**Product**
Battery-electric quadcopter that sprays crops from a 10 litre tank.

**Who needs it and why**
- Smallholders and spraying contractors who now walk fields with knapsack sprayers.
- One person must carry it to the field by pickup, fill it, fly it and clean it.

**Volume and cost**
- 500 a year.
- Works cost at most 2,200 USD, without battery.

**Performance**
- Payload: 10 litres (10 kg).
- Take-off mass: at most 25 kg, the limit of its licence class.
- Flight time with a full tank: 10 minutes.
- Treats a strip 3 m wide from 2 m above the crop.
- Empties a full tank in at most 5 minutes.
- Flies in wind up to 8 m/s.

**Size**
- For transport, with nothing taken off: at most 1.2 x 1.2 m and 500 mm high.
- On level ground, everything but the landing gear stays at least 50 mm clear.

**Must work with**
- The battery our dealers stock: 12 cells, 44.4 V, 16 Ah, 190 x 152 x 65 mm, 4.0 kg, 240 A at most, with a 150 A slow fuse inside. Old packs swell a few millimetres.
- Filling nozzles up to 40 mm across.

**Handling and service**
- Battery changed without tools in under a minute.
- Liquid strainer cleaned without tools.
- A damaged motor or propeller blade replaced with ordinary hand tools.

**Environment**
- 5 to 40 °C, dust, drifting pesticide, rinsing with a hose after work.
- Landings that put three times the full weight on the landing gear.

**Design reasoning**

**Twenty-five kilograms, ten minutes**

The licence limit sets everything. With 10 kg of liquid and a 4 kg battery, 11 kg is left for the rest of the machine. I plan for 14.7 kg dry with battery, so 24.7 kg at take-off. Each rotor then carries 24.7 × 9.81 / 4 = 61 N in hover. For gusts and for stopping a descent I want about twice that.

The battery holds 44.4 × 16 = 710 Wh, of which I use 80 %, or 568 Wh. A 740 mm propeller gives about 62 N at 2,900 rpm and 130 N at 4,200. I estimate 2.9 kW for the whole machine in hover, which gives 568 / 2,900 h = 11.8 minutes. Hover power at a given lift goes inversely with diameter, so 600 mm propellers would need about 3.6 kW and give 9.5 minutes. That is too short.

Each motor takes 2,900 / 4 = 725 W. Even if all of it reached the shaft, the torque would be 725 / 304 rad/s = 2.4 N m. An 8120 outrunner rated at 2.5 N m and 5 N m peak can drive the propeller directly, so there is no reducer to wear in dust. At 4,200 rpm the torque rises with the square of speed to about 5 N m, so the peak is for bursts only. At 100 rpm/V that speed also needs 42 V before winding losses, so a tired pack won't reach it. The parts are sized for that speed, but for now the controllers hold the rotors to 3,400 rpm.

**Arms that stay put**

Folding arms look natural for a pickup, but each hinge would have to carry the full root moment without play. I try fixed arms first. The motors sit 650 mm from the centre, and the body is turned 45 degrees to the arms. Neighbouring motors are 919 mm apart, which leaves 179 mm between propeller tips. For transport each hub is turned across its arm and both blades swing 90 degrees inward. The outline is then set by the 88 mm motors: 919 + 88 = 1,007 mm square. Only the blades need to fold.

At 130 N the moment at the outer clamp's face is 130 × 0.497 = 65 N m. A 38 x 1 mm tube alone would see 62 MPa there. A bonded 40 x 0.8 mm sleeve brings that to 33 MPa, just where the clamp's edge presses, and it ends 235 mm out, where the bare tube sees 51 MPa. Carbon tubes would save about 0.27 kg over the four arms. The cost aim decides for 6061-T6, in the tubes and in the two 2.28 mm frame plates, as long as the mass limit is met without carbon. So far it isn't.

Each arm lies in two split clamps, 68 mm apart between the plates. They take the moment as a couple of roughly 1 kN, and a cross bolt stops the arm from twisting. The clamp halves number 8,000 a year, so they are die cast in A380.

**Tank, battery and a dry middle**

The tank hangs under the frame on four rods, near the centre so that the trim changes little as it empties. The battery could go on top, under the canopy, but then every change would open the electronics to spray, and its current would run beside the compass. I put it between tank and frame instead. It slides in from the rear onto a bent tray, against a padded stop, and three hook-and-loop straps hold it. Between the pack and the clamp bolts' heads there are 6.3 mm, less 1 mm of strap, so 5 mm is left for swelling. The tray's posts steady the tank's top lengthwise and the stop's legs steady it sideways, which leaves the rods mostly weight to carry.

The tank is rotation moulded in HDPE. A blow mould costs too much to spread over 500 a year. Its spout reaches forward past the canopy, between two arms. The floor falls to a flat sump with an outlet in the middle. There a union ring holds an insert that doesn't turn, and the suction hose lies in a loop, so the strainer comes out with its hose on once the tank is empty.

The canopy is vacuum formed ASA, for the same reason of tool cost. Foam arches close its notches round the arms, and the lower plate has no lightening windows. The distribution board lies between the plates, and the flight controller sits on a hatch above it. At full burst the motors take about 725 × (4,200 / 2,900)³ = 2.2 kW each. At 42 V, the least that reaches this speed, the four draw 8,800 / 42 = 210 A. I allow 225 A, so the board has six heavy-copper layers.

Plugging in and filling bring hands between the propellers, so a safety switch sits under the lower plate, beside the battery plug. While it is locked, the flight controller sends the motors no signal, whatever the radio sends. It locks itself at every power-up and whenever the pilot disarms on the ground, and its lamp is lit as long as it is locked. The pilot releases it last, by holding the button for two seconds. The motors then stay locked for 20 seconds more, which is time to step clear. The button reaches only 2.5 mm below the plate, so a swollen pack still slides past it.

**The pod**

Motor, controller and nozzle share one pod at each arm's end. At 2,000 a year a die casting pays, and its metal deck takes the controller's heat. The socket's upper half is part of the housing and a separate cap closes it from below, so four M3 screws release a pod from its arm. A motor is changed without that: cover and controller come out from below, then four M4 screws free it. The motor stands 2.5 mm above the deck on pads, and cooling air enters there. A glass-filled PBT cover with a gasket closes the controller's bay and carries the nozzle.

The pinch screws get 0.6 N m, but a hex key easily gives more, and a cracked lug can let a rotor go. So the lugs must bear all that an A2-70 screw can pull before it yields, at least 450 × 5.03 = 2.3 kN. Two screws then pull 4.6 kN on each side. A band makes the socket's wall 5 mm thick under the lugs, and the screws lie 2 mm outside its middle. Over a lug's 23 mm that gives 96 MPa in bending and 40 in tension, 136 together, where A380 yields at about 160. A 3 mm wall would see about 470. The tube's 1 mm wall is squeezed over the band's 28 mm, less 5 mm for the peg's hole: 4,600 / 23 = 200 MPa, where 6061-T6 yields at 240. But a strong screw may yield well above 450 MPa, and from about 530 the lugs would yield first, from 540 the tube too. So the screws need an agreed upper strength, or the band must grow thicker and longer. These are hand sums, so before release a pod's screws must be tightened until they yield, without harm to lugs or tube.

The blades are moulded in PA6-GF30. One weighs about 74 g with its bush, centred 160 mm out, and pulls 0.074 × 0.16 × 440² = 2.3 kN at 4,200 rpm. On the 11 mm brass bush, 10 mm long, that is 21 MPa. The hub and a strap above it hold the 6 mm pivot at both ends, so its shear is 2,300 / (2 × 28.3) = 41 MPa. The pull straightens the blades, so they need no latch.

**Liquid and wires**

Four 110 degree fan nozzles at 0.6 L/min give 2.4 L/min. A 5 L/min diaphragm pump under the tank feeds them through a flow meter and tees. Each arm carries its power wires, signal lead and 6 mm hose inside the tube. The hose leaves underneath, just before the pod.

**Landing gear**

Two 22 x 1.2 mm bent tubes in 6063-T6 form the skids. Three times full weight is 188 N a leg. With 138 mm from socket to runner that is 26 N m, or 67 MPa. A landing on one skid doubles it to 134 in bending alone, where 6063-T6 yields at 170 or more. The legs also splay fore and aft, which twists them in their sockets against one M4 cross bolt. That joint worries me more than the tube, but both have yet to be worked out for one skid with this twist.

**Building and mending it**

The clamp bolts stand on their heads in a jig. Lower clamps, arms, upper clamps and upper plate are laid over them in turn, then the nuts go on. The skids follow. The tank is built aside with pump and cradle, then hung. Wires and hoses are drawn through the arms before the pods go on. Propellers and battery come last.

**Against the brief**

- Take-off mass: missed. The pieces come to about 15.1 kg, and wires and hoses to about 0.4 kg, so a full tank makes 25.5 kg instead of the planned 24.7. Carbon tubes would save 0.27 kg of the 0.5 kg that is too much; where the rest can be saved, and at what cost, has to be worked out. Until then no more than 9.5 kg may be filled.
- 10 litres: estimated at 10.1 below the spout's roof; to be tested by filling.
- 10 minutes: 11.8 calculated for the planned 24.7 kg. At 25.5 kg hovering takes (25.5 / 24.7)^1.5 = 1.05 times the power, which leaves 11.2; to be tested.
- 3 m strip and 8 m/s wind: to be tested. At 4,200 rpm the lift would be 520 / 250 = 2.1 times the weight, as long as the pack is fresh. With the rotors held to 3,400 rpm it is 2.1 × (3,400 / 4,200)² = 1.4 times, short of the two I want for gusts and for stopping a descent, and a lower limit from the shake test would leave less. To regain the two, stiffer arms or lighter pods must lift the pitching mode clear of 4,200 rpm.
- Emptying: met, 10 / 2.4 = 4.2 minutes.
- Transport size: met, 1,007 mm square and 421 mm high over the pivot screws.
- Ground clearance: 58 mm under the pump head as drawn. How much of the spare 8 mm the full tank's sagging floor takes has to be measured.
- Battery fit: met, with 5 mm for swelling. Held to 3,400 rpm, which needs at least 34 V, the motors draw at most about 4 × 725 × (3,400 / 2,900)³ / 34 = 137 A, and the pump takes under 2 A. That is less than a tenth under the fuse's 150 A, on an estimated 725 W, so it must be measured, and the speed limit lowered if the fuse needs it. Should the shake test allow 4,200 rpm, bursts of 225 A would stay under 240 A but exceed the fuse's 150 A and the plug's continuous rating, so they must last seconds only.
- Filling: met, the mouth is 47 mm.
- Strainer and repairs: met, by a hand-turned ring and by ordinary screws.
- Battery change in a minute: to be tested.
- Handling by one person: 15.5 kg dry, 11.5 without battery; loading, filling and cleaning alone are to be tested.
- Landings at three times the weight: to be tested, for the leg joints above all.
- 5 to 40 °C, dust, spray and rinsing: to be tested.
- Works cost: not costed. Aluminium, the formed canopy and the rotation-moulded tank serve it.

Some weak spots remain. Above about 3,750 rpm in forward flight the blades may excite the pod's pitching mode. That could crack an arm, so each motor controller is set to hold its rotor to 3,400 rpm, 9 % below that. The 3,750 is an estimate, so a shake test must set the limit before release. The lower bearing's seat keeps its grip only to about 75 °C. Its temperature in hover at 40 °C must be measured, and the ring glued in if it gets hotter. Local stress at the blade bush may reach 50 MPa, so blades need a spin test. The battery plug is the only isolator, and there is no wired emergency stop: the pilot disarms by radio. What the flight controller does when the link is lost must be set and tried before release.

**Still too heavy**

The model that follows doesn't have the lighter parts that the licence limit asks for. No machine may leave the works until it has them, the shake test has set the rotors' limit and the pinch screws have passed their trial.

design.py (build123d, millimetres) builds the pieces and their assembly, and ends with product, the parts list, where each made piece names the folder of its shop programs. Its other words: bodies: what moves as one, the first standing still; joins: how the copies of a body hold; joints: a tree, each at 0 in the pose drawn; stops: copies that meet at the end of a range; cables: drawn only; order: each copy with the way it comes from, and how far; show: about six seconds of the product at work; carries: the load of its use; yearly: how many are made in a year; spec: the ratings, loads, sizes and flows of such a product; drives: what moves each axis; tools: tool points with their payload; balances: it walks, flies, swims or balances. Part 1 of 4:

FILE: design.py
"""Ten litre crop spraying quadcopter: four fixed arms, direct-drive pods, folding propellers, underslung tank."""

import functools
import math

from build123d import *


# The body's own axes are turned to the arms: x runs rearward along the skids, y to the right side.
BODY_ANGLE = 45
WHEELBASE = 1300
MOTOR_R = WHEELBASE / 2
ARM_Z = 350
ARM_ANGLES = (180, 270, 0, 90)  # rotors 1 to 4: front right, front left, rear left, rear right
HUB_ANGLES = (96, -2, 82.5, -2)
SENSES = (1, -1, 1, -1)  # 1 turns anticlockwise
DRAFT = 1.5
EDGE = 0.5  # lead-in chamfer
PITCH = {3: 0.5, 4: 0.7, 5: 0.8, 8: 1.25}  # ISO coarse threads
CORE = {3: 2.5, 4: 3.3, 5: 4.2}
CLEAR = {3: 3.4, 4: 4.5, 5: 5.5}
DRILL_POINT = 140

# Centre frame
PLATE_T = 2.28
FRAME_GAP = 48
LOWER_TOP = ARM_Z - FRAME_GAP / 2
LOWER_Z = LOWER_TOP - PLATE_T
UPPER_Z = ARM_Z + FRAME_GAP / 2
UPPER_TOP = UPPER_Z + PLATE_T
LOWER_SIDE, LOWER_CORNER = 139, 168
UPPER_SIDE, UPPER_CORNER = 130, 156
PLATE_R = 6
# x, y, length, width; the lower plate has no windows, to keep the spray out
UPPER_WINDOWS, HATCH_WINDOWS = ((102, 0, 32, 56), (-94, 0, 32, 32), (0, 96, 64, 44), (0, -96, 64, 44)), ((0, 0, 30, 56),)
DRIVER_HOLE_D = 9  # over the screws of the battery cradle
CLAMP_RS = (78, 146)
CLAMP_W, CLAMP_GAP, CLAMP_WALL, CLAMP_WEB = 14, 1, 3.5, 3.5
CLAMP_BOLT_Y, CLAMP_BOSS_D, CLAMP_HOLE_D, CROSS_HOLE_D = 24.5, 10, 4.4, 4.2
STANDOFF_D, STANDOFF_A, STANDOFF_B, STANDOFF_TAP = 6, 124, 42, 8
BLOCK_S, BLOCK_L, BLOCK_SCREW_X, BLOCK_TAP = 10, 18, 13.5, 7
GROMMET_HOLE_D, GROMMET_BORE, GROMMET_LIP = 10, 7.5, 1.2
SIGNAL_HOLE_X, SIGNAL_HOLE_Y, HOSE_HOLE_X, HOSE_HOLE_Y = 12, 42, 47, 110
HATCH_R, HATCHWAY_R, HATCH_SCREW_X, HATCH_SCREW_Y = 61, 49, 20, 56  # the distribution board lifts out through the hatchway
RAIL_T, RAIL_W = 4.76, 15

# Arms
TUBE_D, TUBE_WALL = 38, 1
TUBE_FROM, TUBE_TO, TUBE_END_PLAY = 64, 599.5, 0.5
SLEEVE_D, SLEEVE_WALL, SLEEVE_TO = 40, 0.8, 235
HOSE_IN_R, HOSE_OUT_R = 112, 520  # the holes where the hose enters and leaves
COLLAR_D, COLLAR_BORE, COLLAR_L, COLLAR_SCREW_X, COLLAR_NOSE = 47, 40.3, 29, 21, 1.5
COLLAR_FROM = CLAMP_RS[1] + CLAMP_W / 2 + 0.2

# Canopy; heights from the lower plate
CANOPY_WALL, CANOPY_DRAFT, CANOPY_EDGE_R = 2, 3, 6
SKIRT_H, CANOPY_H, CANOPY_TRIM, RIM_GAP = 64, 94, 15, 0.3
CANOPY_WASHER_D, CANOPY_WASHER_T, CANOPY_WASHER_FITTED = 8, 1.5, 1.3  # between each block and the skirt
PLATEAU_FRONT, PLATEAU_REAR, PLATEAU_SIDE, PLATEAU_FRONT_CORNER, PLATEAU_REAR_CORNER = 30, 102, 66, 60, 108
NOTCH_W, NOTCH_H = 52, 51
FOAM_FROM, FOAM_T, FOAM_SQUEEZE, FOAM_OPENING = 161, 6, 0.7, 20  # closes each notch round its collar
RIB_R, RIB_PROUD, RIB_H, END_RIB_Y, SIDE_RIB_X = 6.5, 2, 54, 65, 10
CANOPY_SCREW_Y = 76
LAMP_SLOT_L, LAMP_SLOT_W, LAMP_SLOT_Z = 11, 4, 33
CANOPY_SCREWS = ((180, CANOPY_SCREW_Y), (180, -CANOPY_SCREW_Y), (0, CANOPY_SCREW_Y), (0, -CANOPY_SCREW_Y), (270, 0), (90, 0))  # face, offset along it

# Pod; origin where the motor's axis crosses the arm's, x outward
POD_R, POD_BAY_R, POD_TOP, POD_BOTTOM, DECK_T = 44, 40.5, 9, -14, 3
AIR_GAP, PAD_RING_D, PAD_D = 2.5, 37, 9  # the motor stands on pads, and draws its cooling air in over the deck
DECK_TOP = POD_TOP - AIR_GAP
DECK_Z = DECK_TOP - DECK_T
SOCKET_R, SOCKET_MOUTH, FLARE_FROM, FLARE_TO, FLARE_R = 22, -95, -62, -34, 25.5
SOCKET_END = TUBE_TO + TUBE_END_PLAY - MOTOR_R
SOCKET_STOP_R, BELL_ROOM_R, SOCKET_END_WALL, SOCKET_GAP = 17.5, 45.5, 1.8, 1
CHEEK_FROM, CHEEK_ANGLE, CHEEK_Y, DECK_FILLET = -62, 25, 19.7, 1.5  # two cheeks carry the socket's sides down the drum
LUG_X, LUG_L, LUG_SPAN, LUG_T, CAP_LUG_T, LUG_SCREW_DX, LUG_SCREW_Y = -80, 23, 60, 5, 6, 6, 23.5
LUG_SEAT_Z, LUG_SEAT_W = 13, 7.5  # raised seats bring the pinch screws close to the tube
BAND_R, BAND_TO = 24, -67  # thickens the socket under the lugs, so that it bears fully tightened screws
PEG_X, PEG_D, PEG_H, PEG_HOLE_D = -72, 4.8, 2.5, 5  # clocks the pod on the tube
LEAD_HOLE_D, LEAD_HOLE_Z = 13, -5
POD_LEADS = ((2.7, -1.8, 4.2), (-2.7, -1.8, 4.2), (0, 3, 3))  # plus, minus and signal in the grommet: y, z, diameter
COVER_PCD, COVER_BOSS_D, COVER_TAP = 75, 7, 7
GASKET_T, GASKET_FITTED, GASKET_R, GASKET_BORE_R, GASKET_EAR_R = 1.5, 1.2, 43.5, 40, 5.5
COVER_STOP_D = 6.4  # collars round the cover's screws limit the gasket's squeeze
COVER_WALL, COVER_FLOOR_T, COVER_DISH_R, COVER_FLOOR_R, COVER_DEPTH = 2.5, 3.5, 33, 27, 9
COVER_Z = POD_BOTTOM - GASKET_FITTED
ESC_D, ESC_H, ESC_TOP, ESC_FLAT_X, ESC_SCREW_Y = 66, 11, -2, -22, 27
PEDESTAL_L, PEDESTAL_W, PEDESTAL_TAP = 22, 6.5, 6
PHASE_R, PHASE_PITCH, PHASE_LEAD_D, PHASE_CUP_Z = 31.5, 6.5, 3.5, 3  # the motor plugs into its controller through the deck
PHASE_PLUG_L, PHASE_PLUG_W, PHASE_PLUG_Z, PHASE_PLAY, PHASE_RIM = 21, 7, -9, 0.4, 2

# Motor, 8120 outrunner
REGISTER_D, MOTOR_PCD, MOTOR_TAP = 32, 40, 12
BASE_D, BASE_T, BASE_BOTTOM, BASE_TOP, BEARING_Z = 86, 1.5, DECK_Z, 37, 6
STATOR_BORE, STATOR_D, STATOR_H, STATOR_Z, STATOR_SHOULDER_D, YOKE_D, SLOTS = 50, 81, 20, 16, 54, 56, 36
TOOTH_W, SHOE_W, SHOE_T, COIL_W, COIL_END = 2.4, 5.6, 1.5, 4.6, 3
GLUE_PLAY = 0.06
VENT_D, VENT_ANGLES = 7.5, (15, 75)
BEARING_BORE, BEARING_D, BEARING_W, BEARING_RING_D, BEARING_SHOULDER_D = 12, 28, 8, 17.1, 24.5  # 6001-2RS, C3
BEARING_PRESS, BEARING_SLIDE = 0.018, 0.02  # the lower seat is N7 and grips to 75 C; the upper bearing slides under the wave spring
CIRCLIP_D, CIRCLIP_BORE, CIRCLIP_T, CIRCLIP_GAP, CIRCLIP_GROOVE_W = 29.4, 24, 1.2, 8, 1.3  # DIN 472, under the lower bearing
CORD_D, CORD_GROOVE_D, CORD_GROOVE_W = 1.5, 30.4, 2  # an O-ring keeps the upper bearing from creeping round
WAVE_GAP, WAVE_H, WAVE_T, WAVES = 1.2, 1.9, 0.4, 3
BELL_D, RING_WALL, RING_Z, BELL_Z, BELL_TOP = 88, 1.5, 13, 40, 46
BELL_FLAT_R, BELL_DOME_R, BELL_DOME_Z, BELL_RIM_Z, BELL_CHAMFER, BELL_SPIGOT_H, BELL_RECESS_D = 21, 36, 42.8, 42.2, 1.5, 3, 80
FAN_CHANNELS, FAN_FROM, FAN_TO, FAN_W, FAN_DEPTH = 12, 23, 35.5, 6.35, 1.5  # under the bell cap; they fling the air out over the winding
MAGNETS, MAGNET_T, MAGNET_W = 42, 1.6, 4.8
SHAFT_COLLAR_D, SHAFT_PRESS, SHAFT_SETBACK, SPIGOT_D, SPIGOT_H, SHAFT_TAP = 16, 0.03, 0.3, 10, 3.5, 13  # the press centres the bell, the centre screw clamps it
SPACER_D, SPACER_BORE = 15, 12.1
SPACER_L = BASE_TOP - BEARING_Z - 2 * BEARING_W
RETAINER_D, RETAINER_T = 16, 2.5

# Propeller; the hub's origin is its seat on the bell
PROP_D, PROP_PITCH, PIVOT_R, PIVOT_D = 740, 254, 42, 6  # about 62 N at 2900 rpm and 130 N at 4200 rpm
HUB_PCD, HUB_FOOT_D, HUB_FOOT_T, HUB_BAR_W, HUB_BAR_T, HUB_EYE_D, HUB_POST_D, HUB_FILLET = 32, 42, 4, 13, 4, 20, 12, 3.5
# A blade pulls 2.3 kN at 4200 rpm: its eye is solid
ROOT_D, ROOT_T, ROOT_FACE_D, ROOT_RIM_T, GATE_FLAT, WASHER_T, PIVOT_PLAY = 26, 10, 21, 5, 0.15, 0.5, 0.1
BUSH_D, BUSH_COLLAR_D, BUSH_COLLAR_T, BUSH_FILLET = 11, 20, 1.5, 0.4
HUB_BAR_TOP = HUB_FOOT_T + HUB_BAR_T
HUB_H = HUB_BAR_TOP + ROOT_T + 2 * WASHER_T
BLADE_Z = HUB_BAR_TOP + WASHER_T + ROOT_T / 2
STRAP_T, STRAP_SLOT_X, STRAP_SLOT_L, STRAP_SLOT_W = 3.42, 21, 20, 5  # the pivot's shoulder ends inside the hub, so that its locknut squeezes the washers
PIVOT_HEAD_D, PIVOT_HEAD_H, PIVOT_SHOULDER_L, PIVOT_THREAD_L, PIVOT_NUT_H = 10, 3, 18, 7, 5
FOLD_FORWARD, FOLD_BACK = 140.9, 115  # where a folded blade meets the strap and the hub's foot
# Radius, leading edge, trailing edge, thickness, and the share of the full pitch angle
BLADE_ROWS = ((42, 11, 11, 5.3, 0), (56, 12.5, 12.5, 5.3, 0.15), (75, 14.5, 25, 5, 0.7), (96, 16.5, 39, 4.5, 0.97), (120, 17, 43, 4.3, 1),
              (165, 16.5, 39, 4.1, 1), (260, 13.5, 27.5, 3.4, 1), (PROP_D / 2, 9.5, 14, 2.4, 1))
BLADE_CAMBER, BLADE_NOSE = 0.08, 0.35
CONE_ANGLE, CONE_FROM = 0.5, 56  # the chords' middles rise from the neck, so that the blade's pull cancels the bending of its lift
AEROFOIL = ((1, 0), (1, 0.8), (0.55, 1.1), (0, 1.1), (-0.55, 1.1), (-1, 0.8), (-1, 0))  # control points: along the chord, across it

# Nozzles; heights below the arm's axis
NOZZLE_X, NOZZLE_Z, NOZZLE_BOSS_D, NOZZLE_BOSS_H = 8, -69, 16, 24
POST_D, POST_STUD_L, POST_TAP, POST_RELIEF_D, POST_RELIEF_W = 14, 18.5, 9, 6.2, 2.5
POST_FOOT_D, POST_FOOT_T, POST_WASHER_D, POST_WASHER_T = 20, 2.5, 19, 2  # spread a knock on the nozzle over the cover
POST_TOP = COVER_Z - COVER_DEPTH
POST_L = POST_TOP - NOZZLE_Z - NOZZLE_BOSS_H
BARREL_D, BARREL_OUT, BARREL_IN, NOZZLE_BODY_D, NOZZLE_BODY_H, VALVE_Z, BORE_D = 15, 18, 37, 22, 52, -34, 4
FITTING_L, COLLET_L, COLLET_D, COLLET_SEAT_D, COLLET_SEAT_L, NOZZLE_CAP_H = 10, 4, 14, 9, 4, 20

# Skids
SKID_D, SKID_WALL, SKID_BEND_R = 22, 1.2, 50
SKID_X, SKID_Y = 266, 256  # where the legs' lines meet the runner's
LEG_X, LEG_Y, LEG_Z, LEG_END_Y, LEG_BOLT_Y = CLAMP_RS[1] / math.sqrt(2), 156, 305, 83, 93
BRACKET_W, BRACKET_FROM, BRACKET_TO, BRACKET_EAR_T, BRACKET_EAR_R, BRACKET_BORE, BRACKET_CHAMFER = 26, 80, 118, 6, 6, 22.2, 5
BRACKET_SCREW_X, BRACKET_SCREW_Y, BRACKET_TAP = 8, 16, 6.5  # holds the bracket until its bolts are in
BRACKET_EAR = CLAMP_BOLT_Y / math.sqrt(2)
BRACKET_H = LOWER_Z - LEG_Z + BRACKET_W / 2

# Tank
TANK_FRONT, TANK_REAR, TANK_W, TANK_R, TANK_WALL = -168, 158, 276, 56, 3
TANK_TOP, TANK_SHOULDER, TANK_RIM, TANK_LOW = 244, 205, 119, 108
TANK_TOP_FRONT, TANK_TOP_INSET, TANK_EDGE_R, SUMP_S = -134, 7, 14, 72
FLOOR_ANGLE = math.degrees(math.atan2(TANK_RIM - TANK_LOW, (TANK_W - SUMP_S) / 2))
# Ten litres lie below the spout's roof, so that the air leaves by the neck as the tank is filled
FILLER_X, SPOUT_W, SPOUT_TOP, SPOUT_NOSE_Z, SPOUT_ROOT_Z, SPOUT_EDGE_R, SPOUT_BLEND_R = -240, 74, 237, 214, 140, 7, 4
NECK_D, NECK_TOP, NECK_FLARE, NECK_CHAMFER, MOUTH_D = 58, SPOUT_TOP + 26, 3, 1.2, 47
# A 63 x 6 closure thread, in mesh by 2 mm a side; the neck's plain end guides the cap before the threads meet
THREAD_D, NECK_PITCH, THREAD_SETBACK, THREAD_TURNS, THREAD_CREST, THREAD_FLANK, THREAD_RAMP = 63, 6, 19, 2, 1.6, 15, 45
THREAD_PLAY, THREAD_LASH, CAP_LAND, CAP_RELIEF_W, CAP_LEAD_IN = 0.5, 0.8, 3, 5, 2.5
FILLER_CAP_BORE, CAP_ROOT_D = NECK_D + 2 * THREAD_PLAY, THREAD_D + 2 * THREAD_PLAY
FILLER_CAP_D, FILLER_CAP_H, FILLER_CAP_WALL, FLUTES, FLUTE_D, VENT_HOLE_D = 67.5, 25, 3, 18, 2.6, 4
VENT_BORE = 2  # lets air in as fast as the pump draws
SEAL_T, SEAL_FITTED, SEAL_GRIP = 2, 1.6, 0.6
OUTLET_Z = 84  # the outlet has the filler's neck and seal; its cap is a union ring over an insert that does not turn
INSERT_D, INSERT_T, INSERT_SPIGOT_H = 58.4, 3, 1.2
ELBOW_FLANGE_D, ELBOW_DROP, ELBOW_D, ELBOW_BARB_FROM, ELBOW_BARB_TO = 22, 11, 14, 12, 28
STRAINER_D, STRAINER_H, STRAINER_NUT_H = 26, 30, 9
HANGER_X, HANGER_Y, HANGER_Z, HANGER_D, HANGER_EYE, HANGER_FLAT_T, HANGER_FLAT_L, HANGER_TAP = 68, 145, 168, 10, 7, 6, 20, 12
TANK_SIDE = TANK_W / 2
# Blind HDPE bosses with brass threads are spin welded into the wall: thread, body, its length, flange, its thickness
BOSS, SIDE_BOSS, BOSS_END = (4, 10, 10, 16, 1.5), (5, 12, 10, 26, HANGER_Y - HANGER_FLAT_T / 2 - TANK_SIDE), 2
BOSS_T = BOSS[-1]
SPARE_BOSS_Y, SPARE_BOSS_Z = 60, 219

# Battery cradle and battery, mostly. The tray's posts and the stop tie the tank's top to the frame, lengthwise and sideways
SHEET_T, SHEET_BEND_R = 1.9, 2
TRAY_Z = TANK_TOP + BOSS_T
TRAY_TOP = TRAY_Z + SHEET_T
TRAY_L, TRAY_W, TRAY_R, TRAY_SCREW_X, TRAY_SCREW_YS = 250, 154, 4, 119, (66, -66, -23)
TRAY_LIP_FROM, TRAY_LIP_H, TRAY_POST_FROM, TRAY_POST_TO, TRAY_TAB_Y = -92, 20, 34, 72, 90
CLINCH_HOLE_D, CLINCH_EDGE = 5.4, 7
TRAY_WINDOW_X, TRAY_WINDOW_Y, TRAY_WINDOW_L, TRAY_WINDOW_W = 52, 35, 90, 54
BELT_W, BELT_T, BELT_YS, BELT_X, BELT_NOTCH_W = 25, 1, (-46, 0, 46), 113, 27
PACK_L, PACK_W, PACK_H = 190, 152, 65  # 12S 16 Ah; 5 mm stay free over it for swelling
MAT_T = 1
STOP_FACE, STOP_H, STOP_LEG_W, STOP_TAB_X, STOP_PAD_Y = -98, 44, 17, -108, 16
STOP_WINDOW_Y, STOP_WINDOW_L, STOP_WINDOW_H = 46, 38, 24
HOOK_X, HOOK_SIZE = 105, (16, 120, 1.5)  # the opened straps are parked on it while the pack slides under them

# Plumbing
TEE_HALF, TEE_D, TEE_HOLE, MAIN_BRANCH_D = 17, 13, 9, 16
MAIN_TEE_Z, FRAME_TEE_Y = 308, 92
FRAME_TEE_Z = LOWER_Z - FRAME_GAP - TEE_D / 2
STEM_D, STEM_L, STEM_HOLE_D = 12, 13, 12.3  # M12 x 1 bulkhead stems
ARM_HOSE_D, RISER_D, SUCTION_D, CLIP_W, CLIP_T = 6, 8, 12, 6, 0.6
TIE_Z, TIE_W, TIE_T = 222, 3.6, 1
PUMP_Y, PUMP_FEET_XS, PUMP_FEET_Y, PUMP_FOOT_T = -85, (-32, 20), 29, 5
PUMP_AXIS, PUMP_HEAD_FROM, PUMP_HEAD_TO, PUMP_END, PUMP_HEAD_D, PUMP_MOTOR_D, PUMP_PORT_X, PUMP_PORT_Y = 26, -85, -45, 38, 50, 42, -65, 38
PUMP_HEAD_PCD, PUMP_HEAD_GRIP = 39, 32
PUMP_PLATE_FROM, PUMP_PLATE_TO, PUMP_PLATE_W, METER_ARM_W, METER_STEP_Y, METER_STEP = -76, 30, 74, 18, -47, 14
PUMP_PLATE_T, PUMP_BEND_R = 2.66, 3
METER_Y, METER_D, METER_HALF, METER_SCREW_Y = -82, 36, 29, 12

# Electronics
BOARD_R, BOARD_T, BOARD_LIFT, BOARD_HOLE_R, BOARD_HOLE_D, BOARD_HOLE_ANGLES = 42, 2, 10, 39, 3.2, (22.5, 112.5, 247.5, 337.5)
BOARD_Z = LOWER_TOP + BOARD_LIFT
BOARD_TOP = BOARD_Z + BOARD_T
XT30, XT60 = (13, 10, 5.2, 5, 1.9), (17, 15.5, 8.2, 7.2, 2.7)  # Amass sockets: length, width, height, pin pitch, pin hole
SOCKET_REACH, PLUG_L, PLUG_GRIP, PUMP_HEADING = 4, 9, 0.04, 270
TERMINAL_X, TERMINAL_Y, TERMINAL_S, TERMINAL_H, TERMINAL_PINS, TERMINAL_PITCH, TERMINAL_HOLE_D = 8, 8.5, 13, 7, 5, 2.54, 1.45
MAIN_LEAD_D, MAIN_LEAD_Y, LUG_W, LUG_PALM_T, LUG_NECK, LUG_END = 8.5, 6.5, 11, 1.8, 10, 26  # 6 AWG
MODULE_X, MODULE_SIZE = 84, (30, 26, 29)
MAIN_PLUG_X, MAIN_PLUG_SIZE, MAIN_PLUG_SCREW_Y, MAIN_FLANGE_T, MAIN_PLUG_L = 124, (14, 27), 19, 6.5, 30
PUMP_PLUG_X, PUMP_PLUG_Y, PUMP_PLUG_ANGLE, PUMP_PLUG_DROP, PUMP_PLUG_REACH = 24, -104, -75, 9, 16
SWITCH_X, SWITCH_Y, SWITCH_L = 123, -57, 18  # the safety switch, beside the main plug
PAD_T, CONTROLLER_SIZE, CONTROLLER_PAD_X, CONTROLLER_PAD_Y, PAD_S = 3, (72, 54, 16), 26, 17, 16
SIGNAL_PLUG, SIGNAL_PLUG_Z = (8, 6, 4), 10  # half of its length goes into the socket
RADIO_X, RADIO_Y, RADIO_SIZE = 73, -10, (22, 44, 12)
GPS_X, GPS_D, GPS_H = -94, 54, 13  # the compass lies at the front, and the battery's current comes in at the rear

BASE = (Align.CENTER, Align.CENTER, Align.MIN)
HANG = (Align.CENTER, Align.CENTER, Align.MAX)


def tan(angle):
    return math.tan(math.radians(angle))


def polar(radius, angle):
    return radius * math.cos(math.radians(angle)), radius * math.sin(math.radians(angle))


def turned(x, y, angle):
    return tuple(a + b for a, b in zip(polar(x, angle), polar(y, angle + 90)))


def mirrored(x, y):
    return [(x, y), (-x, y), (-x, -y), (x, -y)]


def octagon(side, corner):
    """A square of that half width, its corners cut at that distance from the middle."""
    short = corner * math.sqrt(2) - side
    return [turned(side, way * short, angle) for angle in range(0, 360, 90) for way in (-1, 1)]


def lathed(profile, axis=Axis.Z):
    """A round body from its half section: (radius, z), or (x, radius) about the x axis."""
    with BuildPart() as body:
        with BuildSketch(Plane.XZ):
            Polygon(*profile, align=None)
        revolve(axis=axis)
    return body.part


def drill_depth(thread, depth):
    return depth + 3 * PITCH[thread]


def tapped(thread, depth):
    """A blind tapped hole, from z = 0 downward, with its core hole and the drill's point."""
    core, end = CORE[thread] / 2, drill_depth(thread, depth)
    return lathed([(0, 0), (thread / 2, 0), (thread / 2, -depth), (core, -depth), (core, -end), (0, -end - core / tan(DRILL_POINT / 2))])


def facing(origin, normal):
    return Plane(origin=origin, z_dir=normal).location


# ---------------------------------------------------------------- centre frame

DIAGONALS = [angle - BODY_ANGLE for angle in ARM_ANGLES]
RAIL_STANDOFFS, END_STANDOFFS, HATCH_SCREWS = mirrored(STANDOFF_B, STANDOFF_A), mirrored(STANDOFF_A, STANDOFF_B), mirrored(HATCH_SCREW_X, HATCH_SCREW_Y)
STANDOFFS = RAIL_STANDOFFS + END_STANDOFFS + HATCH_SCREWS
TEE_SCREWS = [turned(TEE_HOLE, FRAME_TEE_Y + TEE_HOLE, angle) for angle in (180, 0)]
BLOCK_END = LOWER_SIDE - CANOPY_WALL - CANOPY_WASHER_FITTED - BLOCK_S / 2 * tan(CANOPY_DRAFT)
BLOCK_SCREWS = [turned(BLOCK_END - BLOCK_SCREW_X, y, face) for face, y in CANOPY_SCREWS]
RAIL_SCREWS = RAIL_STANDOFFS + BLOCK_SCREWS[4:]
TRAY_SCREWS = [(-TRAY_SCREW_X, y) for y in TRAY_SCREW_YS]
STOP_LEG_Y = (TRAY_W - STOP_LEG_W) / 2
CRADLE_SCREWS = [(x, way * y) for x, y in (((TRAY_POST_FROM + TRAY_POST_TO) / 2, TRAY_TAB_Y), (STOP_TAB_X, STOP_LEG_Y)) for way in (1, -1)]
BRACKET_SCREWS = mirrored(LEG_X - BRACKET_SCREW_X, LEG_X - BRACKET_SCREW_Y)
BOARD_HOLES = [polar(BOARD_HOLE_R, angle) for angle in BOARD_HOLE_ANGLES]
CLAMP_HOLES = [turned(r, way * CLAMP_BOLT_Y, angle) for angle in DIAGONALS for r in CLAMP_RS for way in (1, -1)] + [polar(CLAMP_RS[0], angle) for angle in DIAGONALS]
LOWER_HOLES = {
    CLEAR[4]: CLAMP_HOLES + CRADLE_SCREWS,
    CLEAR[3]: STANDOFFS + TEE_SCREWS + BOARD_HOLES + BLOCK_SCREWS + BRACKET_SCREWS + [(MAIN_PLUG_X, way * MAIN_PLUG_SCREW_Y) for way in (1, -1)],
    GROMMET_HOLE_D: mirrored(HOSE_HOLE_X, HOSE_HOLE_Y),
    STEM_HOLE_D: [(PUMP_PLUG_X, PUMP_PLUG_Y), (SWITCH_X, SWITCH_Y)]}
UPPER_HOLES = {CLEAR[4]: CLAMP_HOLES, CLEAR[3]: STANDOFFS, DRIVER_HOLE_D: CRADLE_SCREWS}
HATCH_HOLES = {CLEAR[3]: HATCH_SCREWS, GROMMET_HOLE_D: mirrored(SIGNAL_HOLE_X, SIGNAL_HOLE_Y)}


def frame_plate(side, corner, holes, windows=(), opening=0):
    with BuildPart() as plate:
        with BuildSketch() as outline:
            Polygon(*octagon(side, corner), align=None)
            if opening:
                Polygon(*octagon(opening, opening), align=None, mode=Mode.SUBTRACT)
            fillet(outline.vertices(), PLATE_R)
            for d, places in holes.items():
                with Locations(*places):
                    Circle(d / 2, mode=Mode.SUBTRACT)
            for x, y, length, width in windows:
                with Locations((x, y)):
                    RectangleRounded(length, width, min(PLATE_R, length / 8), mode=Mode.SUBTRACT)
        extrude(amount=PLATE_T)
    return plate.part


def make_lower_plate():
    return frame_plate(LOWER_SIDE, LOWER_CORNER, LOWER_HOLES, [(MAIN_PLUG_X, 0, *(s + 1 for s in MAIN_PLUG_SIZE))])


def make_upper_plate():
    return frame_plate(UPPER_SIDE, UPPER_CORNER, UPPER_HOLES, UPPER_WINDOWS, HATCHWAY_R)


def make_deck_hatch():
    return frame_plate(HATCH_R, HATCH_R, HATCH_HOLES, HATCH_WINDOWS)


def make_hanger_rail():
    """The right rail, in the body's axes: it lies under two standoffs and reaches out over two hangers."""
    with BuildPart() as rail:
        with BuildSketch():
            with Locations((0, STANDOFF_A)):
                SlotCenterToCenter(2 * STANDOFF_B, RAIL_W)
            for way in (1, -1):
                SlotCenterPoint((way * (STANDOFF_B + HANGER_X) / 2, (STANDOFF_A + HANGER_Y) / 2), (way * HANGER_X, HANGER_Y), RAIL_W)
                with Locations((way * HANGER_X, HANGER_Y)):
                    Circle(CLEAR[5] / 2, mode=Mode.SUBTRACT)
            with Locations(*[(x, y) for x, y in RAIL_SCREWS if y > 0]):
                Circle(CLEAR[3] / 2, mode=Mode.SUBTRACT)
        extrude(amount=RAIL_T)
    return rail.part


def clamp_cores():
    """The tube's seat and the three cored bolt holes of a clamp half."""
    with BuildPart() as cores:
        Cylinder(SLEEVE_D / 2, 2 * CLAMP_W, rotation=(0, 90, 0))
        with Locations(*[(0, y) for y in (-CLAMP_BOLT_Y, 0, CLAMP_BOLT_Y)]):
            Cone(CLAMP_HOLE_D / 2 + FRAME_GAP / 2 * tan(1), CLAMP_HOLE_D / 2, FRAME_GAP / 2, align=BASE)
    return cores.part


def make_root_clamp():
    height = (FRAME_GAP - CLAMP_GAP) / 2
    with BuildPart() as clamp:
        with BuildSketch(Plane.XY.offset(CLAMP_GAP / 2)):
            Rectangle(CLAMP_W, 2 * CLAMP_BOLT_Y)
        extrude(amount=height, taper=DRAFT)
        Cylinder(SLEEVE_D / 2 + CLAMP_WALL, 2 * CLAMP_W, rotation=(0, 90, 0), mode=Mode.INTERSECT)
        with BuildSketch(Plane.XY.offset(CLAMP_GAP / 2)):
            Rectangle(CLAMP_WEB, 2 * CLAMP_BOLT_Y)
        extrude(amount=height, taper=DRAFT)
        with Locations(*[(0, y, CLAMP_GAP / 2) for y in (-CLAMP_BOLT_Y, 0, CLAMP_BOLT_Y)]):
            Cone(CLAMP_BOSS_D / 2, CLAMP_BOSS_D / 2 - height * tan(DRAFT), height, align=BASE)
        add(clamp_cores(), mode=Mode.SUBTRACT)
    return clamp.part


def tapped_rod(d, length, thread, depth):
    with BuildPart() as rod:
        Cylinder(d / 2, length, align=BASE)
        chamfer(rod.edges().filter_by(GeomType.CIRCLE), EDGE)
        with Locations(Pos(0, 0, length), Rot(180, 0, 0)):
            add(tapped(thread, depth), mode=Mode.SUBTRACT)
    return rod.part


def make_standoff():
    return tapped_rod(STANDOFF_D, FRAME_GAP, 3, STANDOFF_TAP)


def make_canopy_block():
    """Origin in the middle of the slanted end that the skirt is screwed to."""
    lean = BLOCK_S / 2 * tan(CANOPY_DRAFT)
    with BuildPart() as block:
        with BuildSketch(Plane.XZ):
            Polygon((-BLOCK_L, -BLOCK_S / 2), (lean, -BLOCK_S / 2), (-lean, BLOCK_S / 2), (-BLOCK_L, BLOCK_S / 2), align=None)
        extrude(amount=BLOCK_S / 2, both=True)
        with Locations((-BLOCK_SCREW_X, 0)):
            Hole(3 / 2)
        with Locations(Rot(0, 90 - CANOPY_DRAFT, 0)):
            add(tapped(3, BLOCK_TAP), mode=Mode.SUBTRACT)
    return block.part


@functools.cache
def canopy_body(inset):
    """The canopy as a solid, that far inside its outer skin, with the margin that is trimmed off its rim."""
    lean, rise, foot = SKIRT_H * tan(CANOPY_DRAFT), CANOPY_H - SKIRT_H, CANOPY_TRIM * tan(CANOPY_DRAFT) - inset
    plateau = (PLATEAU_REAR, PLATEAU_REAR_CORNER, PLATEAU_SIDE, PLATEAU_FRONT_CORNER, PLATEAU_FRONT, PLATEAU_FRONT_CORNER, PLATEAU_SIDE, PLATEAU_REAR_CORNER)
    with BuildPart() as body:
        with BuildSketch(Plane.XY.offset(-CANOPY_TRIM)):
            Polygon(*octagon(LOWER_SIDE + foot, LOWER_CORNER + foot), align=None)
        extrude(amount=CANOPY_TRIM + CANOPY_H - inset, taper=CANOPY_DRAFT)
        for k, reach in enumerate(plateau):
            shoulder = (LOWER_CORNER if k % 2 else LOWER_SIDE) - lean
            normal = Vector(*polar(rise, 45 * k), shoulder - reach).normalized()
            split(bisect_by=Plane(Vector(*polar(shoulder, 45 * k), SKIRT_H) - normal * inset, z_dir=normal), keep=Keep.BOTTOM)
        fillet([edge for edge in body.edges() if edge.center().Z > 1], CANOPY_EDGE_R - inset)
        ribs = [(face, way * END_RIB_Y) for face in (0, 180) for way in (1, -1)] + [(90, -SIDE_RIB_X), (270, SIDE_RIB_X)]
        with Locations(*[Rot(0, 0, face) * Pos(LOWER_SIDE + RIB_PROUD - RIB_R, y) * Rot(0, -CANOPY_DRAFT, 0) for face, y in ribs]):
            add(canopy_rib(RIB_R - inset))
        split(bisect_by=Plane.XY.offset(-CANOPY_TRIM))
    return body.part


def canopy_rib(radius):
    with BuildPart() as rib:
        with Locations((0, 0, -2 * CANOPY_TRIM)):
            Cylinder(radius, 2 * CANOPY_TRIM + RIB_H + radius, align=BASE, rotation=(0, 0, 180))
        fillet(rib.edges().sort_by(Axis.Z)[-1], radius - 1)
    return rib.part


SKIRT_SEATS = [Rot(0, 0, face) * Pos(BLOCK_END, y, BLOCK_S / 2) for face, y in CANOPY_SCREWS]
SKIRT_GRIP = CANOPY_WASHER_FITTED + CANOPY_WALL


def make_canopy():
    with BuildPart() as canopy:
        add(canopy_body(0))
        add(canopy_body(CANOPY_WALL), mode=Mode.SUBTRACT)
        split(bisect_by=Plane.XY.offset(RIM_GAP))
        for angle in DIAGONALS:
            with BuildSketch(Plane.YZ.rotated((0, 0, angle)).offset(LOWER_CORNER)):
                SlotOverall(2 * NOTCH_H, NOTCH_W, rotation=90)
            extrude(amount=-2 * CANOPY_EDGE_R, both=True, mode=Mode.SUBTRACT)
        with BuildSketch(Plane.YZ.offset(-LOWER_SIDE)):
            with Locations((0, LAMP_SLOT_Z)):
                SlotOverall(LAMP_SLOT_L, LAMP_SLOT_W)
        extrude(amount=CANOPY_EDGE_R, mode=Mode.SUBTRACT)
        with Locations(*[seat * Rot(0, 90 - CANOPY_DRAFT, 0) for seat in SKIRT_SEATS]):
            Cylinder(CLEAR[3] / 2, 2 * SKIRT_GRIP, align=BASE, mode=Mode.SUBTRACT)
    return canopy.part


def make_notch_seal():
    """A foam arch that stands on the lower plate; origin on the arm's axis."""
    with BuildPart() as seal:
        with BuildSketch():
            with Locations((0, -FRAME_GAP / 2)):
                SlotOverall(2 * (NOTCH_H + FOAM_SQUEEZE), NOTCH_W + 2 * FOAM_SQUEEZE, rotation=90)
                Rectangle(2 * NOTCH_W, 2 * NOTCH_H, align=(Align.CENTER, Align.MAX), mode=Mode.SUBTRACT)
                Rectangle(FOAM_OPENING, FRAME_GAP, mode=Mode.SUBTRACT)
            Circle(COLLAR_D / 2 - FOAM_SQUEEZE, mode=Mode.SUBTRACT)
        extrude(amount=FOAM_T)
    return seal.part


# ---------------------------------------------------------------- arms

def arm_pipe(d, wall, end):
    """Lies along x, with the frame's centre as its origin."""
    with BuildPart() as pipe:
        with BuildSketch(Plane.YZ.offset(TUBE_FROM)):
            Circle(d / 2)
            Circle(d / 2 - wall, mode=Mode.SUBTRACT)
        extrude(amount=end - TUBE_FROM)
        with Locations((CLAMP_RS[0], 0)):
            Cylinder(CROSS_HOLE_D / 2, 2 * d, mode=Mode.SUBTRACT)
        with Locations((HOSE_IN_R, 0)):
            Cylinder(GROMMET_HOLE_D / 2, 2 * d, rotation=(90, 0, 0), mode=Mode.SUBTRACT)
    return pipe.part


def make_arm_tube():
    with BuildPart() as tube:
        add(arm_pipe(TUBE_D, TUBE_WALL, TUBE_TO))
        for x, d in ((HOSE_OUT_R, GROMMET_HOLE_D), (MOTOR_R + PEG_X, PEG_HOLE_D)):
            with Locations((x, 0)):
                Cylinder(d / 2, TUBE_D, align=HANG, mode=Mode.SUBTRACT)
    return tube.part


def make_arm_sleeve():
    return arm_pipe(SLEEVE_D, SLEEVE_WALL, SLEEVE_TO)


COLLAR_OUTSIDE = [(COLLAR_D / 2 - EDGE, 0), (COLLAR_D / 2, EDGE), (COLLAR_D / 2, COLLAR_L - COLLAR_NOSE), (COLLAR_D / 2 - COLLAR_NOSE, COLLAR_L)]
COLLAR_INSIDE = [(COLLAR_BORE / 2 + EDGE, COLLAR_L), (COLLAR_BORE / 2, COLLAR_L - EDGE), (COLLAR_BORE / 2, 0)]


def make_root_collar():
    with BuildPart() as collar:
        add(lathed(COLLAR_OUTSIDE + COLLAR_INSIDE))
        with BuildSketch(Plane.XZ):
            with Locations((0, COLLAR_SCREW_X)):
                Circle(3 / 2)
        extrude(amount=COLLAR_D, mode=Mode.SUBTRACT)
    return collar.part


# ---------------------------------------------------------------- pods

LUG_SCREWS = [(LUG_X + x, y) for x, y in mirrored(LUG_SCREW_DX, LUG_SCREW_Y)]
COVER_SCREWS = [polar(COVER_PCD / 2, 45 + 90 * k) for k in range(4)]
MOTOR_SCREWS = [polar(MOTOR_PCD / 2, 45 + 90 * k) for k in range(4)]
ESC_SCREWS = [(0, ESC_SCREW_Y), (0, -ESC_SCREW_Y)]
PHASE_CUPS = [(PHASE_R, k * PHASE_PITCH) for k in (-1, 0, 1)]
VENTS = [polar(MOTOR_PCD / 2, angle + 90 * k) for k in range(4) for angle in VENT_ANGLES]
HUB_SCREWS = [polar(HUB_PCD / 2, 45 + 90 * k) for k in range(4)]


def phase_slot(play):
    """The outline of the motor's plug, so much larger."""
    with BuildSketch() as slot:
        with Locations((PHASE_R, 0)):
            SlotOverall(PHASE_PLUG_L + play, PHASE_PLUG_W + play, rotation=90)
    return slot.sketch


def socket_body():
    """The round socket for the tube, which flares into the drum; its mouth is drafted from the split."""
    with BuildPart() as socket:
        with BuildSketch():
            with BuildLine():
                Polyline((FLARE_TO, FLARE_R), (FLARE_TO, 0), (SOCKET_MOUTH, 0), (SOCKET_MOUTH, BAND_R), (BAND_TO, BAND_R),
                         (BAND_TO + BAND_R - SOCKET_R, SOCKET_R), (FLARE_FROM, SOCKET_R))
                TangentArc((FLARE_FROM, SOCKET_R), (FLARE_TO, FLARE_R), tangent=(1, 0))
            make_face()
        revolve(axis=Axis.X)
        for way in (1, -1):
            split(bisect_by=Plane((SOCKET_MOUTH, 0, 0), z_dir=(1, 0, way * tan(DRAFT))))
    return socket.part


def socket_bore():
    """The tube's seat and the room behind its stop, up to the drum and to the wall that faces the bell."""
    drum, wall = POD_R + 0.2, BELL_ROOM_R + SOCKET_END_WALL
    with BuildPart() as bore:
        add(lathed([(SOCKET_MOUTH - 5, 0), (SOCKET_MOUTH - 5, TUBE_D / 2), (SOCKET_END, TUBE_D / 2), (SOCKET_END, SOCKET_STOP_R), (SOCKET_END + 2, SOCKET_STOP_R),
                    (FLARE_TO + 2, FLARE_R - 4), (FLARE_TO + 2, 0)], Axis.X))
        split(bisect_by=Plane.XY)
        add(lathed([(0, 0), (drum, 0), (drum + 0.2, DECK_Z - 0.5), (wall, DECK_TOP - 1.5), (wall + FLARE_R * tan(DRAFT), DECK_TOP + FLARE_R),
                    (0, DECK_TOP + FLARE_R)]), mode=Mode.SUBTRACT)
    return bore.part


def cheek_slope(drop=0):
    """The cheeks' lower edge, which falls from the split toward the drum."""
    return Plane((CHEEK_FROM, 0, -drop), z_dir=(tan(CHEEK_ANGLE), 0, 1))


def socket_cheeks():
    """The tube passes between them on its way to the seat."""
    with BuildPart() as cheeks:
        add(socket_body())
        split(bisect_by=Plane.XY, keep=Keep.BOTTOM)
        split(bisect_by=cheek_slope())
        with BuildSketch():
            Rectangle(-2 * SOCKET_MOUTH, 2 * CHEEK_Y)
        extrude(amount=POD_BOTTOM, taper=-DRAFT, mode=Mode.SUBTRACT)
    return cheeks.part


def pod_bay():
    """The controller's bay under the deck, without its bosses, and the cored register."""
    depth = DECK_Z - POD_BOTTOM
    with BuildPart() as bay:
        with Locations((0, 0, POD_BOTTOM)):
            Cone(POD_BAY_R + depth * tan(DRAFT), POD_BAY_R, depth, align=BASE)
        fillet(bay.edges().sort_by(Axis.Z)[-1], 1.5)
        with Locations((0, 0, DECK_Z)):
            Cone(REGISTER_D / 2 - 0.25, REGISTER_D / 2 - 0.45, POD_TOP - DECK_Z, align=BASE)
    return bay.part


def pod_casting():
    with BuildPart() as socket:
        add(socket_body())
        split(bisect_by=Plane.XY)
        with BuildSketch():
            with Locations((LUG_X, 0)):
                RectangleRounded(LUG_L, LUG_SPAN, 4)
        extrude(amount=LUG_T, taper=DRAFT)
        with BuildSketch():
            with Locations((LUG_X, 0)):
                RectangleRounded(2 * LUG_SCREW_DX + LUG_SEAT_W, 2 * LUG_SCREW_Y + LUG_SEAT_W, LUG_SEAT_W / 2)
        extrude(amount=LUG_SEAT_Z, taper=DRAFT)
    with BuildPart() as pod:
        add([socket.part, socket_cheeks()])
        add(lathed([(0, POD_BOTTOM), (POD_R + POD_BOTTOM * tan(DRAFT), POD_BOTTOM), (POD_R, 0), (POD_R - DECK_TOP * tan(DRAFT), DECK_TOP), (0, DECK_TOP)]))
        with BuildPart(mode=Mode.SUBTRACT) as room:
            with Locations((0, 0, DECK_TOP)):
                Cone(BELL_ROOM_R, BELL_ROOM_R + FLARE_R * tan(DRAFT), FLARE_R, align=BASE)
            fillet(room.edges().sort_by(Axis.Z)[0], DECK_FILLET)
        for d, places in ((PAD_RING_D, [(0, 0)]), (PAD_D, MOTOR_SCREWS + ESC_SCREWS)):
            with Locations(*[(x, y, DECK_TOP) for x, y in places]):
                Cone(d / 2, d / 2 - AIR_GAP * tan(2 * DRAFT), AIR_GAP, align=BASE)
        with BuildSketch(Plane.XY.offset(DECK_TOP)):
            add(phase_slot(2 * PHASE_RIM + PHASE_PLAY))
        extrude(amount=AIR_GAP, taper=2 * DRAFT)
        add(socket_bore(), mode=Mode.SUBTRACT)
        add(pod_bay(), mode=Mode.SUBTRACT)
        with BuildSketch(Plane.XY.offset(POD_BOTTOM)):
            with PolarLocations(COVER_PCD / 2, 4, 45):
                Circle(COVER_BOSS_D / 2)
                Rectangle(POD_R - COVER_PCD / 2 - 2.3, COVER_BOSS_D, align=(Align.MIN, Align.CENTER))
        extrude(amount=DECK_Z - POD_BOTTOM + 1, taper=-1)
        with BuildSketch(Plane.XY.offset(ESC_TOP)):
            with Locations(*ESC_SCREWS):
                SlotOverall(PEDESTAL_L, PEDESTAL_W)
        extrude(amount=DECK_Z - ESC_TOP + 1, taper=-DRAFT)
    return pod.part


def make_pod_housing():
    with BuildPart() as pod:
        add(pod_casting())
        for d, places in ((REGISTER_D, [(0, 0)]), (CLEAR[4], MOTOR_SCREWS), (CLEAR[3], LUG_SCREWS)):
            with Locations(*places):
                Cylinder(d / 2, max(POD_TOP, LUG_SEAT_Z), align=BASE, mode=Mode.SUBTRACT)
        extrude(phase_slot(PHASE_PLAY), POD_TOP, mode=Mode.SUBTRACT)
        for z, depth, places in ((POD_BOTTOM, COVER_TAP, COVER_SCREWS), (ESC_TOP, PEDESTAL_TAP, ESC_SCREWS)):
            with Locations(*[Pos(x, y, z) * Rot(180, 0, 0) for x, y in places]):
                add(tapped(3, depth), mode=Mode.SUBTRACT)
        with Locations((-POD_BAY_R - 1, 0, LEAD_HOLE_Z)):
            Cylinder(LEAD_HOLE_D / 2, 8, rotation=(0, 90, 0), mode=Mode.SUBTRACT)
    return pod.part


def pod_cap_casting():
    with BuildPart() as cap:
        add(socket_body())
        split(bisect_by=Plane.XY.offset(-SOCKET_GAP), keep=Keep.BOTTOM)
        split(bisect_by=cheek_slope(SOCKET_GAP), keep=Keep.BOTTOM)
        Cone(POD_R + 1 + 2 * FLARE_R * tan(DRAFT), POD_R + 1, 2 * FLARE_R, align=HANG, mode=Mode.SUBTRACT)
        with BuildSketch(Plane.XY.offset(-SOCKET_GAP)):
            with Locations((LUG_X, 0)):
                RectangleRounded(LUG_L, LUG_SPAN, 4)
        extrude(amount=-CAP_LUG_T, taper=DRAFT)
        add(cap_bore(), mode=Mode.SUBTRACT)
        with Locations((PEG_X, 0, -TUBE_D / 2 - 1)):
            Cone(PEG_D / 2, PEG_D / 2 - (PEG_H + 1) * tan(2 * DRAFT), PEG_H + 1, align=BASE)
    return cap.part


def cap_bore():
    with BuildPart() as bore:
        with BuildSketch(Plane.YZ.offset(SOCKET_MOUTH - 5)):
            Circle(TUBE_D / 2)
        extrude(amount=-SOCKET_MOUTH - 20)
    return bore.part


def make_pod_clamp_cap():
    with BuildPart() as cap:
        add(pod_cap_casting())
        with Locations(*LUG_SCREWS):
            Hole(3 / 2)
    return cap.part


def make_pod_gasket():
    with BuildPart() as gasket:
        with BuildSketch() as outline:
            Circle(GASKET_R)
            Circle(GASKET_BORE_R, mode=Mode.SUBTRACT)
            with Locations(*COVER_SCREWS):
                Circle(GASKET_EAR_R)
                Circle(COVER_STOP_D / 2 + 0.1, mode=Mode.SUBTRACT)
        extrude(amount=GASKET_T)
    return gasket.part


COVER_ROOM = [(0, 0), (COVER_DISH_R - COVER_WALL, 0), (COVER_FLOOR_R - 1, COVER_FLOOR_T - COVER_DEPTH), (0, COVER_FLOOR_T - COVER_DEPTH)]


def make_pod_cover():
    """Origin on its sealing face."""
    with BuildPart() as cover:
        add(lathed([(0, 0), (GASKET_R, 0), (GASKET_R - 0.1, -COVER_WALL), (COVER_DISH_R - 0.5, -COVER_WALL), (COVER_FLOOR_R, -COVER_DEPTH), (0, -COVER_DEPTH)]))
        add(lathed(COVER_ROOM), mode=Mode.SUBTRACT)
        fillet(cover.edges().filter_by(GeomType.CIRCLE).filter_by(lambda edge: edge.radius < COVER_DISH_R), 1)
        with Locations(*COVER_SCREWS):
            Cylinder(COVER_STOP_D / 2, GASKET_FITTED, align=BASE)
            Hole(CLEAR[3] / 2)
        with Locations((NOZZLE_X, 0)):
            Hole(CLEAR[5] / 2)
    return cover.part


POST_OUTSIDE = [(8 / 2 - 1, -POST_STUD_L), (8 / 2, 1 - POST_STUD_L), (8 / 2, -POST_RELIEF_W), (POST_RELIEF_D / 2, -POST_RELIEF_W), (POST_RELIEF_D / 2, 0),
                (POST_D / 2 - EDGE, 0), (POST_D / 2, EDGE), (POST_D / 2, POST_L - POST_FOOT_T - 2), (POST_FOOT_D / 2, POST_L - POST_FOOT_T),
                (POST_FOOT_D / 2, POST_L)]

def make_nozzle_post():
    """Origin on the shoulder over its M8 stud."""
    with BuildPart() as post:
        add(lathed([(0, -POST_STUD_L), *POST_OUTSIDE, (0, POST_L)]))
        with Locations((0, 0, POST_L)):
            add(tapped(5, POST_TAP), mode=Mode.SUBTRACT)
    return post.part


# ---------------------------------------------------------------- motors

STATOR_SEAT_R = (STATOR_BORE - GLUE_PLAY) / 2
REGISTER_R = REGISTER_D / 2 - 0.02
BASE_OUTSIDE = [(REGISTER_R - EDGE, BASE_BOTTOM), (REGISTER_R, BASE_BOTTOM + EDGE), (REGISTER_R, POD_TOP), (BASE_D / 2, POD_TOP), (BASE_D / 2, POD_TOP + BASE_T),
                (STATOR_SHOULDER_D / 2, POD_TOP + BASE_T), (STATOR_SHOULDER_D / 2, STATOR_Z), (STATOR_SEAT_R, STATOR_Z), (STATOR_SEAT_R, BASE_TOP - EDGE),
                (STATOR_SEAT_R - EDGE, BASE_TOP)]
UPPER_SEAT_R, LOWER_SEAT_R, WAVE_Z = (BEARING_D + BEARING_SLIDE) / 2, (BEARING_D - BEARING_PRESS) / 2, BASE_TOP - BEARING_W - WAVE_GAP
BASE_INSIDE = [(UPPER_SEAT_R + EDGE, BASE_TOP), (UPPER_SEAT_R, BASE_TOP - EDGE), (UPPER_SEAT_R, WAVE_Z), (BEARING_SHOULDER_D / 2, WAVE_Z),
               (BEARING_SHOULDER_D / 2, BEARING_Z + BEARING_W), (LOWER_SEAT_R, BEARING_Z + BEARING_W), (LOWER_SEAT_R, BASE_BOTTOM + EDGE),
               (LOWER_SEAT_R + EDGE, BASE_BOTTOM)]
CORD_Z = BASE_TOP - BEARING_W / 2
BASE_GROOVES = ((CIRCLIP_D, BEARING_Z - CIRCLIP_GROOVE_W, CIRCLIP_GROOVE_W), (CORD_GROOVE_D, CORD_Z - CORD_GROOVE_W / 2, CORD_GROOVE_W))  # diameter, lower flank, width


def make_motor_base():
    with BuildPart() as base:
        add(lathed(BASE_OUTSIDE + BASE_INSIDE))
        with Locations(*VENTS):
            Hole(VENT_D / 2)
        for d, z, width in BASE_GROOVES:
            with Locations((0, 0, z)):
                Cylinder(d / 2, width, align=BASE, mode=Mode.SUBTRACT)
        extrude(phase_slot(GLUE_PLAY), POD_TOP + BASE_T, mode=Mode.SUBTRACT)
        with Locations(*[Pos(x, y, POD_TOP) * Rot(180, 0, 0) for x, y in MOTOR_SCREWS]):
            add(tapped(4, MOTOR_TAP), mode=Mode.SUBTRACT)
    return base.part


BELL_SPIGOT_R = BELL_D / 2 - RING_WALL - GLUE_PLAY / 2
BELL_LIP_Z = BELL_Z - BELL_SPIGOT_H
BELL_OUTSIDE = [(BELL_SPIGOT_R - EDGE, BELL_LIP_Z), (BELL_SPIGOT_R, BELL_LIP_Z + EDGE), (BELL_SPIGOT_R, BELL_Z), (BELL_D / 2, BELL_Z),
                (BELL_D / 2, BELL_RIM_Z - BELL_CHAMFER),
                (BELL_D / 2 - BELL_CHAMFER, BELL_RIM_Z), (BELL_DOME_R, BELL_DOME_Z), (BELL_FLAT_R, BELL_TOP)]
BELL_INSIDE = [(BEARING_BORE / 2, BELL_TOP), (BEARING_BORE / 2, BELL_Z + EDGE), (BEARING_BORE / 2 + EDGE, BELL_Z), (BELL_RECESS_D / 2, BELL_Z),
               (BELL_RECESS_D / 2, BELL_LIP_Z)]


def make_bell_cap():
    with BuildPart() as cap:
        add(lathed(BELL_OUTSIDE + BELL_INSIDE))
        with Locations(*HUB_SCREWS):
            Hole(3 / 2)
        with BuildSketch(Plane.XY.offset(BELL_Z)):
            with PolarLocations((FAN_FROM + FAN_TO) / 2, FAN_CHANNELS):
                SlotCenterToCenter(FAN_TO - FAN_FROM, FAN_W)
        extrude(amount=FAN_DEPTH, mode=Mode.SUBTRACT)
    return cap.part


SHAFT_BOTTOM, SHAFT_TOP = BEARING_Z + SHAFT_SETBACK, BELL_TOP + SPIGOT_H
JOURNAL_R, SHAFT_SEAT_R, SPIGOT_R = BEARING_BORE / 2, (BEARING_BORE + SHAFT_PRESS) / 2, SPIGOT_D / 2 - 0.02


def shaft_outside(stock=0):
    return [(JOURNAL_R - EDGE, SHAFT_BOTTOM), (JOURNAL_R + stock, SHAFT_BOTTOM + EDGE + stock), (JOURNAL_R + stock, BASE_TOP), (SHAFT_COLLAR_D / 2, BASE_TOP),
            (SHAFT_COLLAR_D / 2, BELL_Z),
            (SHAFT_SEAT_R + stock, BELL_Z), (SHAFT_SEAT_R + stock, BELL_TOP - 2 * EDGE - stock), (SHAFT_SEAT_R - EDGE, BELL_TOP - EDGE),
            (SPIGOT_R + stock, BELL_TOP - EDGE),
            (SPIGOT_R + stock, SHAFT_TOP - EDGE - stock), (SPIGOT_R - EDGE, SHAFT_TOP)]


def make_motor_shaft():
    with BuildPart() as shaft:
        add(lathed([(0, SHAFT_BOTTOM), *shaft_outside(), (0, SHAFT_TOP)]))
        with Locations((0, 0, SHAFT_TOP)):
            add(tapped(4, SHAFT_TAP), mode=Mode.SUBTRACT)
        with Locations(Pos(0, 0, SHAFT_BOTTOM) * Rot(180, 0, 0)):
            add(tapped(5, SHAFT_TAP), mode=Mode.SUBTRACT)
    return shaft.part


def ring(d, bore, height):
    with BuildPart() as part:
        with BuildSketch():
            Circle(d / 2)
            Circle(bore / 2, mode=Mode.SUBTRACT)
        extrude(amount=height)
    return part.part


def make_bearing_spacer():
    return ring(SPACER_D, SPACER_BORE, SPACER_L)


def make_shaft_retainer():
    return ring(RETAINER_D, CLEAR[5], RETAINER_T)


def make_stator_core():
    with BuildPart() as core:
        with BuildSketch(Plane.XY.offset(STATOR_Z)):
            Circle(YOKE_D / 2)
            with PolarLocations(STATOR_D / 2, SLOTS):
                Rectangle((STATOR_D - STATOR_BORE) / 2, TOOTH_W, align=(Align.MAX, Align.CENTER))
                Rectangle(SHOE_T, SHOE_W, align=(Align.MAX, Align.CENTER))
            Circle(STATOR_D / 2 - 0.02, mode=Mode.INTERSECT)
            Circle(STATOR_BORE / 2, mode=Mode.SUBTRACT)
        extrude(amount=STATOR_H)
    return core.part


def make_stator_winding():
    """A coil on every tooth, and the ring of links under them."""
    inner, length = YOKE_D / 2 + 0.5, (STATOR_D - YOKE_D) / 2 - SHOE_T - 1
    with BuildPart() as coil:
        with BuildSketch(Plane.YZ.offset(inner)):
            with Locations((0, STATOR_Z + STATOR_H / 2)):
                Rectangle(COIL_W, STATOR_H + 2 * COIL_END)
                Rectangle(TOOTH_W, STATOR_H, mode=Mode.SUBTRACT)
        extrude(amount=length)
    with BuildPart() as winding:
        with PolarLocations(0, SLOTS):
            add(coil.part)
        with Locations((0, 0, STATOR_Z - COIL_END - 0.5)):
            add(ring(2 * PHASE_R + 4, 2 * PHASE_R - 3, 2))
    return winding.part


def make_magnet_ring():
    with BuildPart() as rotor:
        with Locations((0, 0, RING_Z)):
            add(ring(BELL_D, BELL_D - 2 * RING_WALL, BELL_Z - RING_Z))
        with BuildSketch(Plane.XY.offset(STATOR_Z)):
            with PolarLocations(BELL_D / 2 - RING_WALL, MAGNETS):
                Rectangle(MAGNET_T, MAGNET_W, align=(Align.MAX, Align.CENTER))
                Rectangle(RING_WALL / 2, MAGNET_W)
        extrude(amount=STATOR_H)
    return rotor.part


def make_phase_plug():
    """Three contacts in one insulating body, with a well for each lead."""
    with BuildPart() as plug:
        with BuildSketch(Plane.XY.offset(PHASE_PLUG_Z)):
            add(phase_slot(0))
        extrude(amount=POD_TOP + BASE_T - PHASE_PLUG_Z)
        chamfer(plug.edges().group_by(Axis.Z)[0], 2 * EDGE)
        with Locations(*[(x, y, PHASE_CUP_Z) for x, y in PHASE_CUPS]):
            Cylinder(PHASE_LEAD_D / 2 + EDGE, BASE_TOP, align=BASE, mode=Mode.SUBTRACT)
    return plug.part


def make_motor_controller():
    """Potted under an aluminium lid, which lies on the housing's pedestals with thermal paste; its socket takes the motor's plug."""
    with BuildPart() as esc:
        Cylinder(ESC_D / 2, ESC_H, align=HANG)
        split(bisect_by=Plane.YZ.offset(ESC_FLAT_X))
        extrude(phase_slot(2 * PHASE_RIM), -ESC_H)
        extrude(phase_slot(-PLUG_GRIP), PHASE_PLUG_Z - ESC_TOP - EDGE, mode=Mode.SUBTRACT)
        with Locations(*ESC_SCREWS):
            Hole(CLEAR[3] / 2)
    return esc.part


# ---------------------------------------------------------------- propellers

PIVOTS = [(PIVOT_R, 0), (-PIVOT_R, 0)]


def hub_outline():
    with BuildSketch() as bar:
        Rectangle(2 * PIVOT_R, HUB_BAR_W)
        with Locations(*PIVOTS):
            Circle(HUB_EYE_D / 2)
        fillet([v for v in bar.vertices() if abs(abs(v.Y) - HUB_BAR_W / 2) < 0.01], 2 * HUB_FILLET)
    return bar.sketch
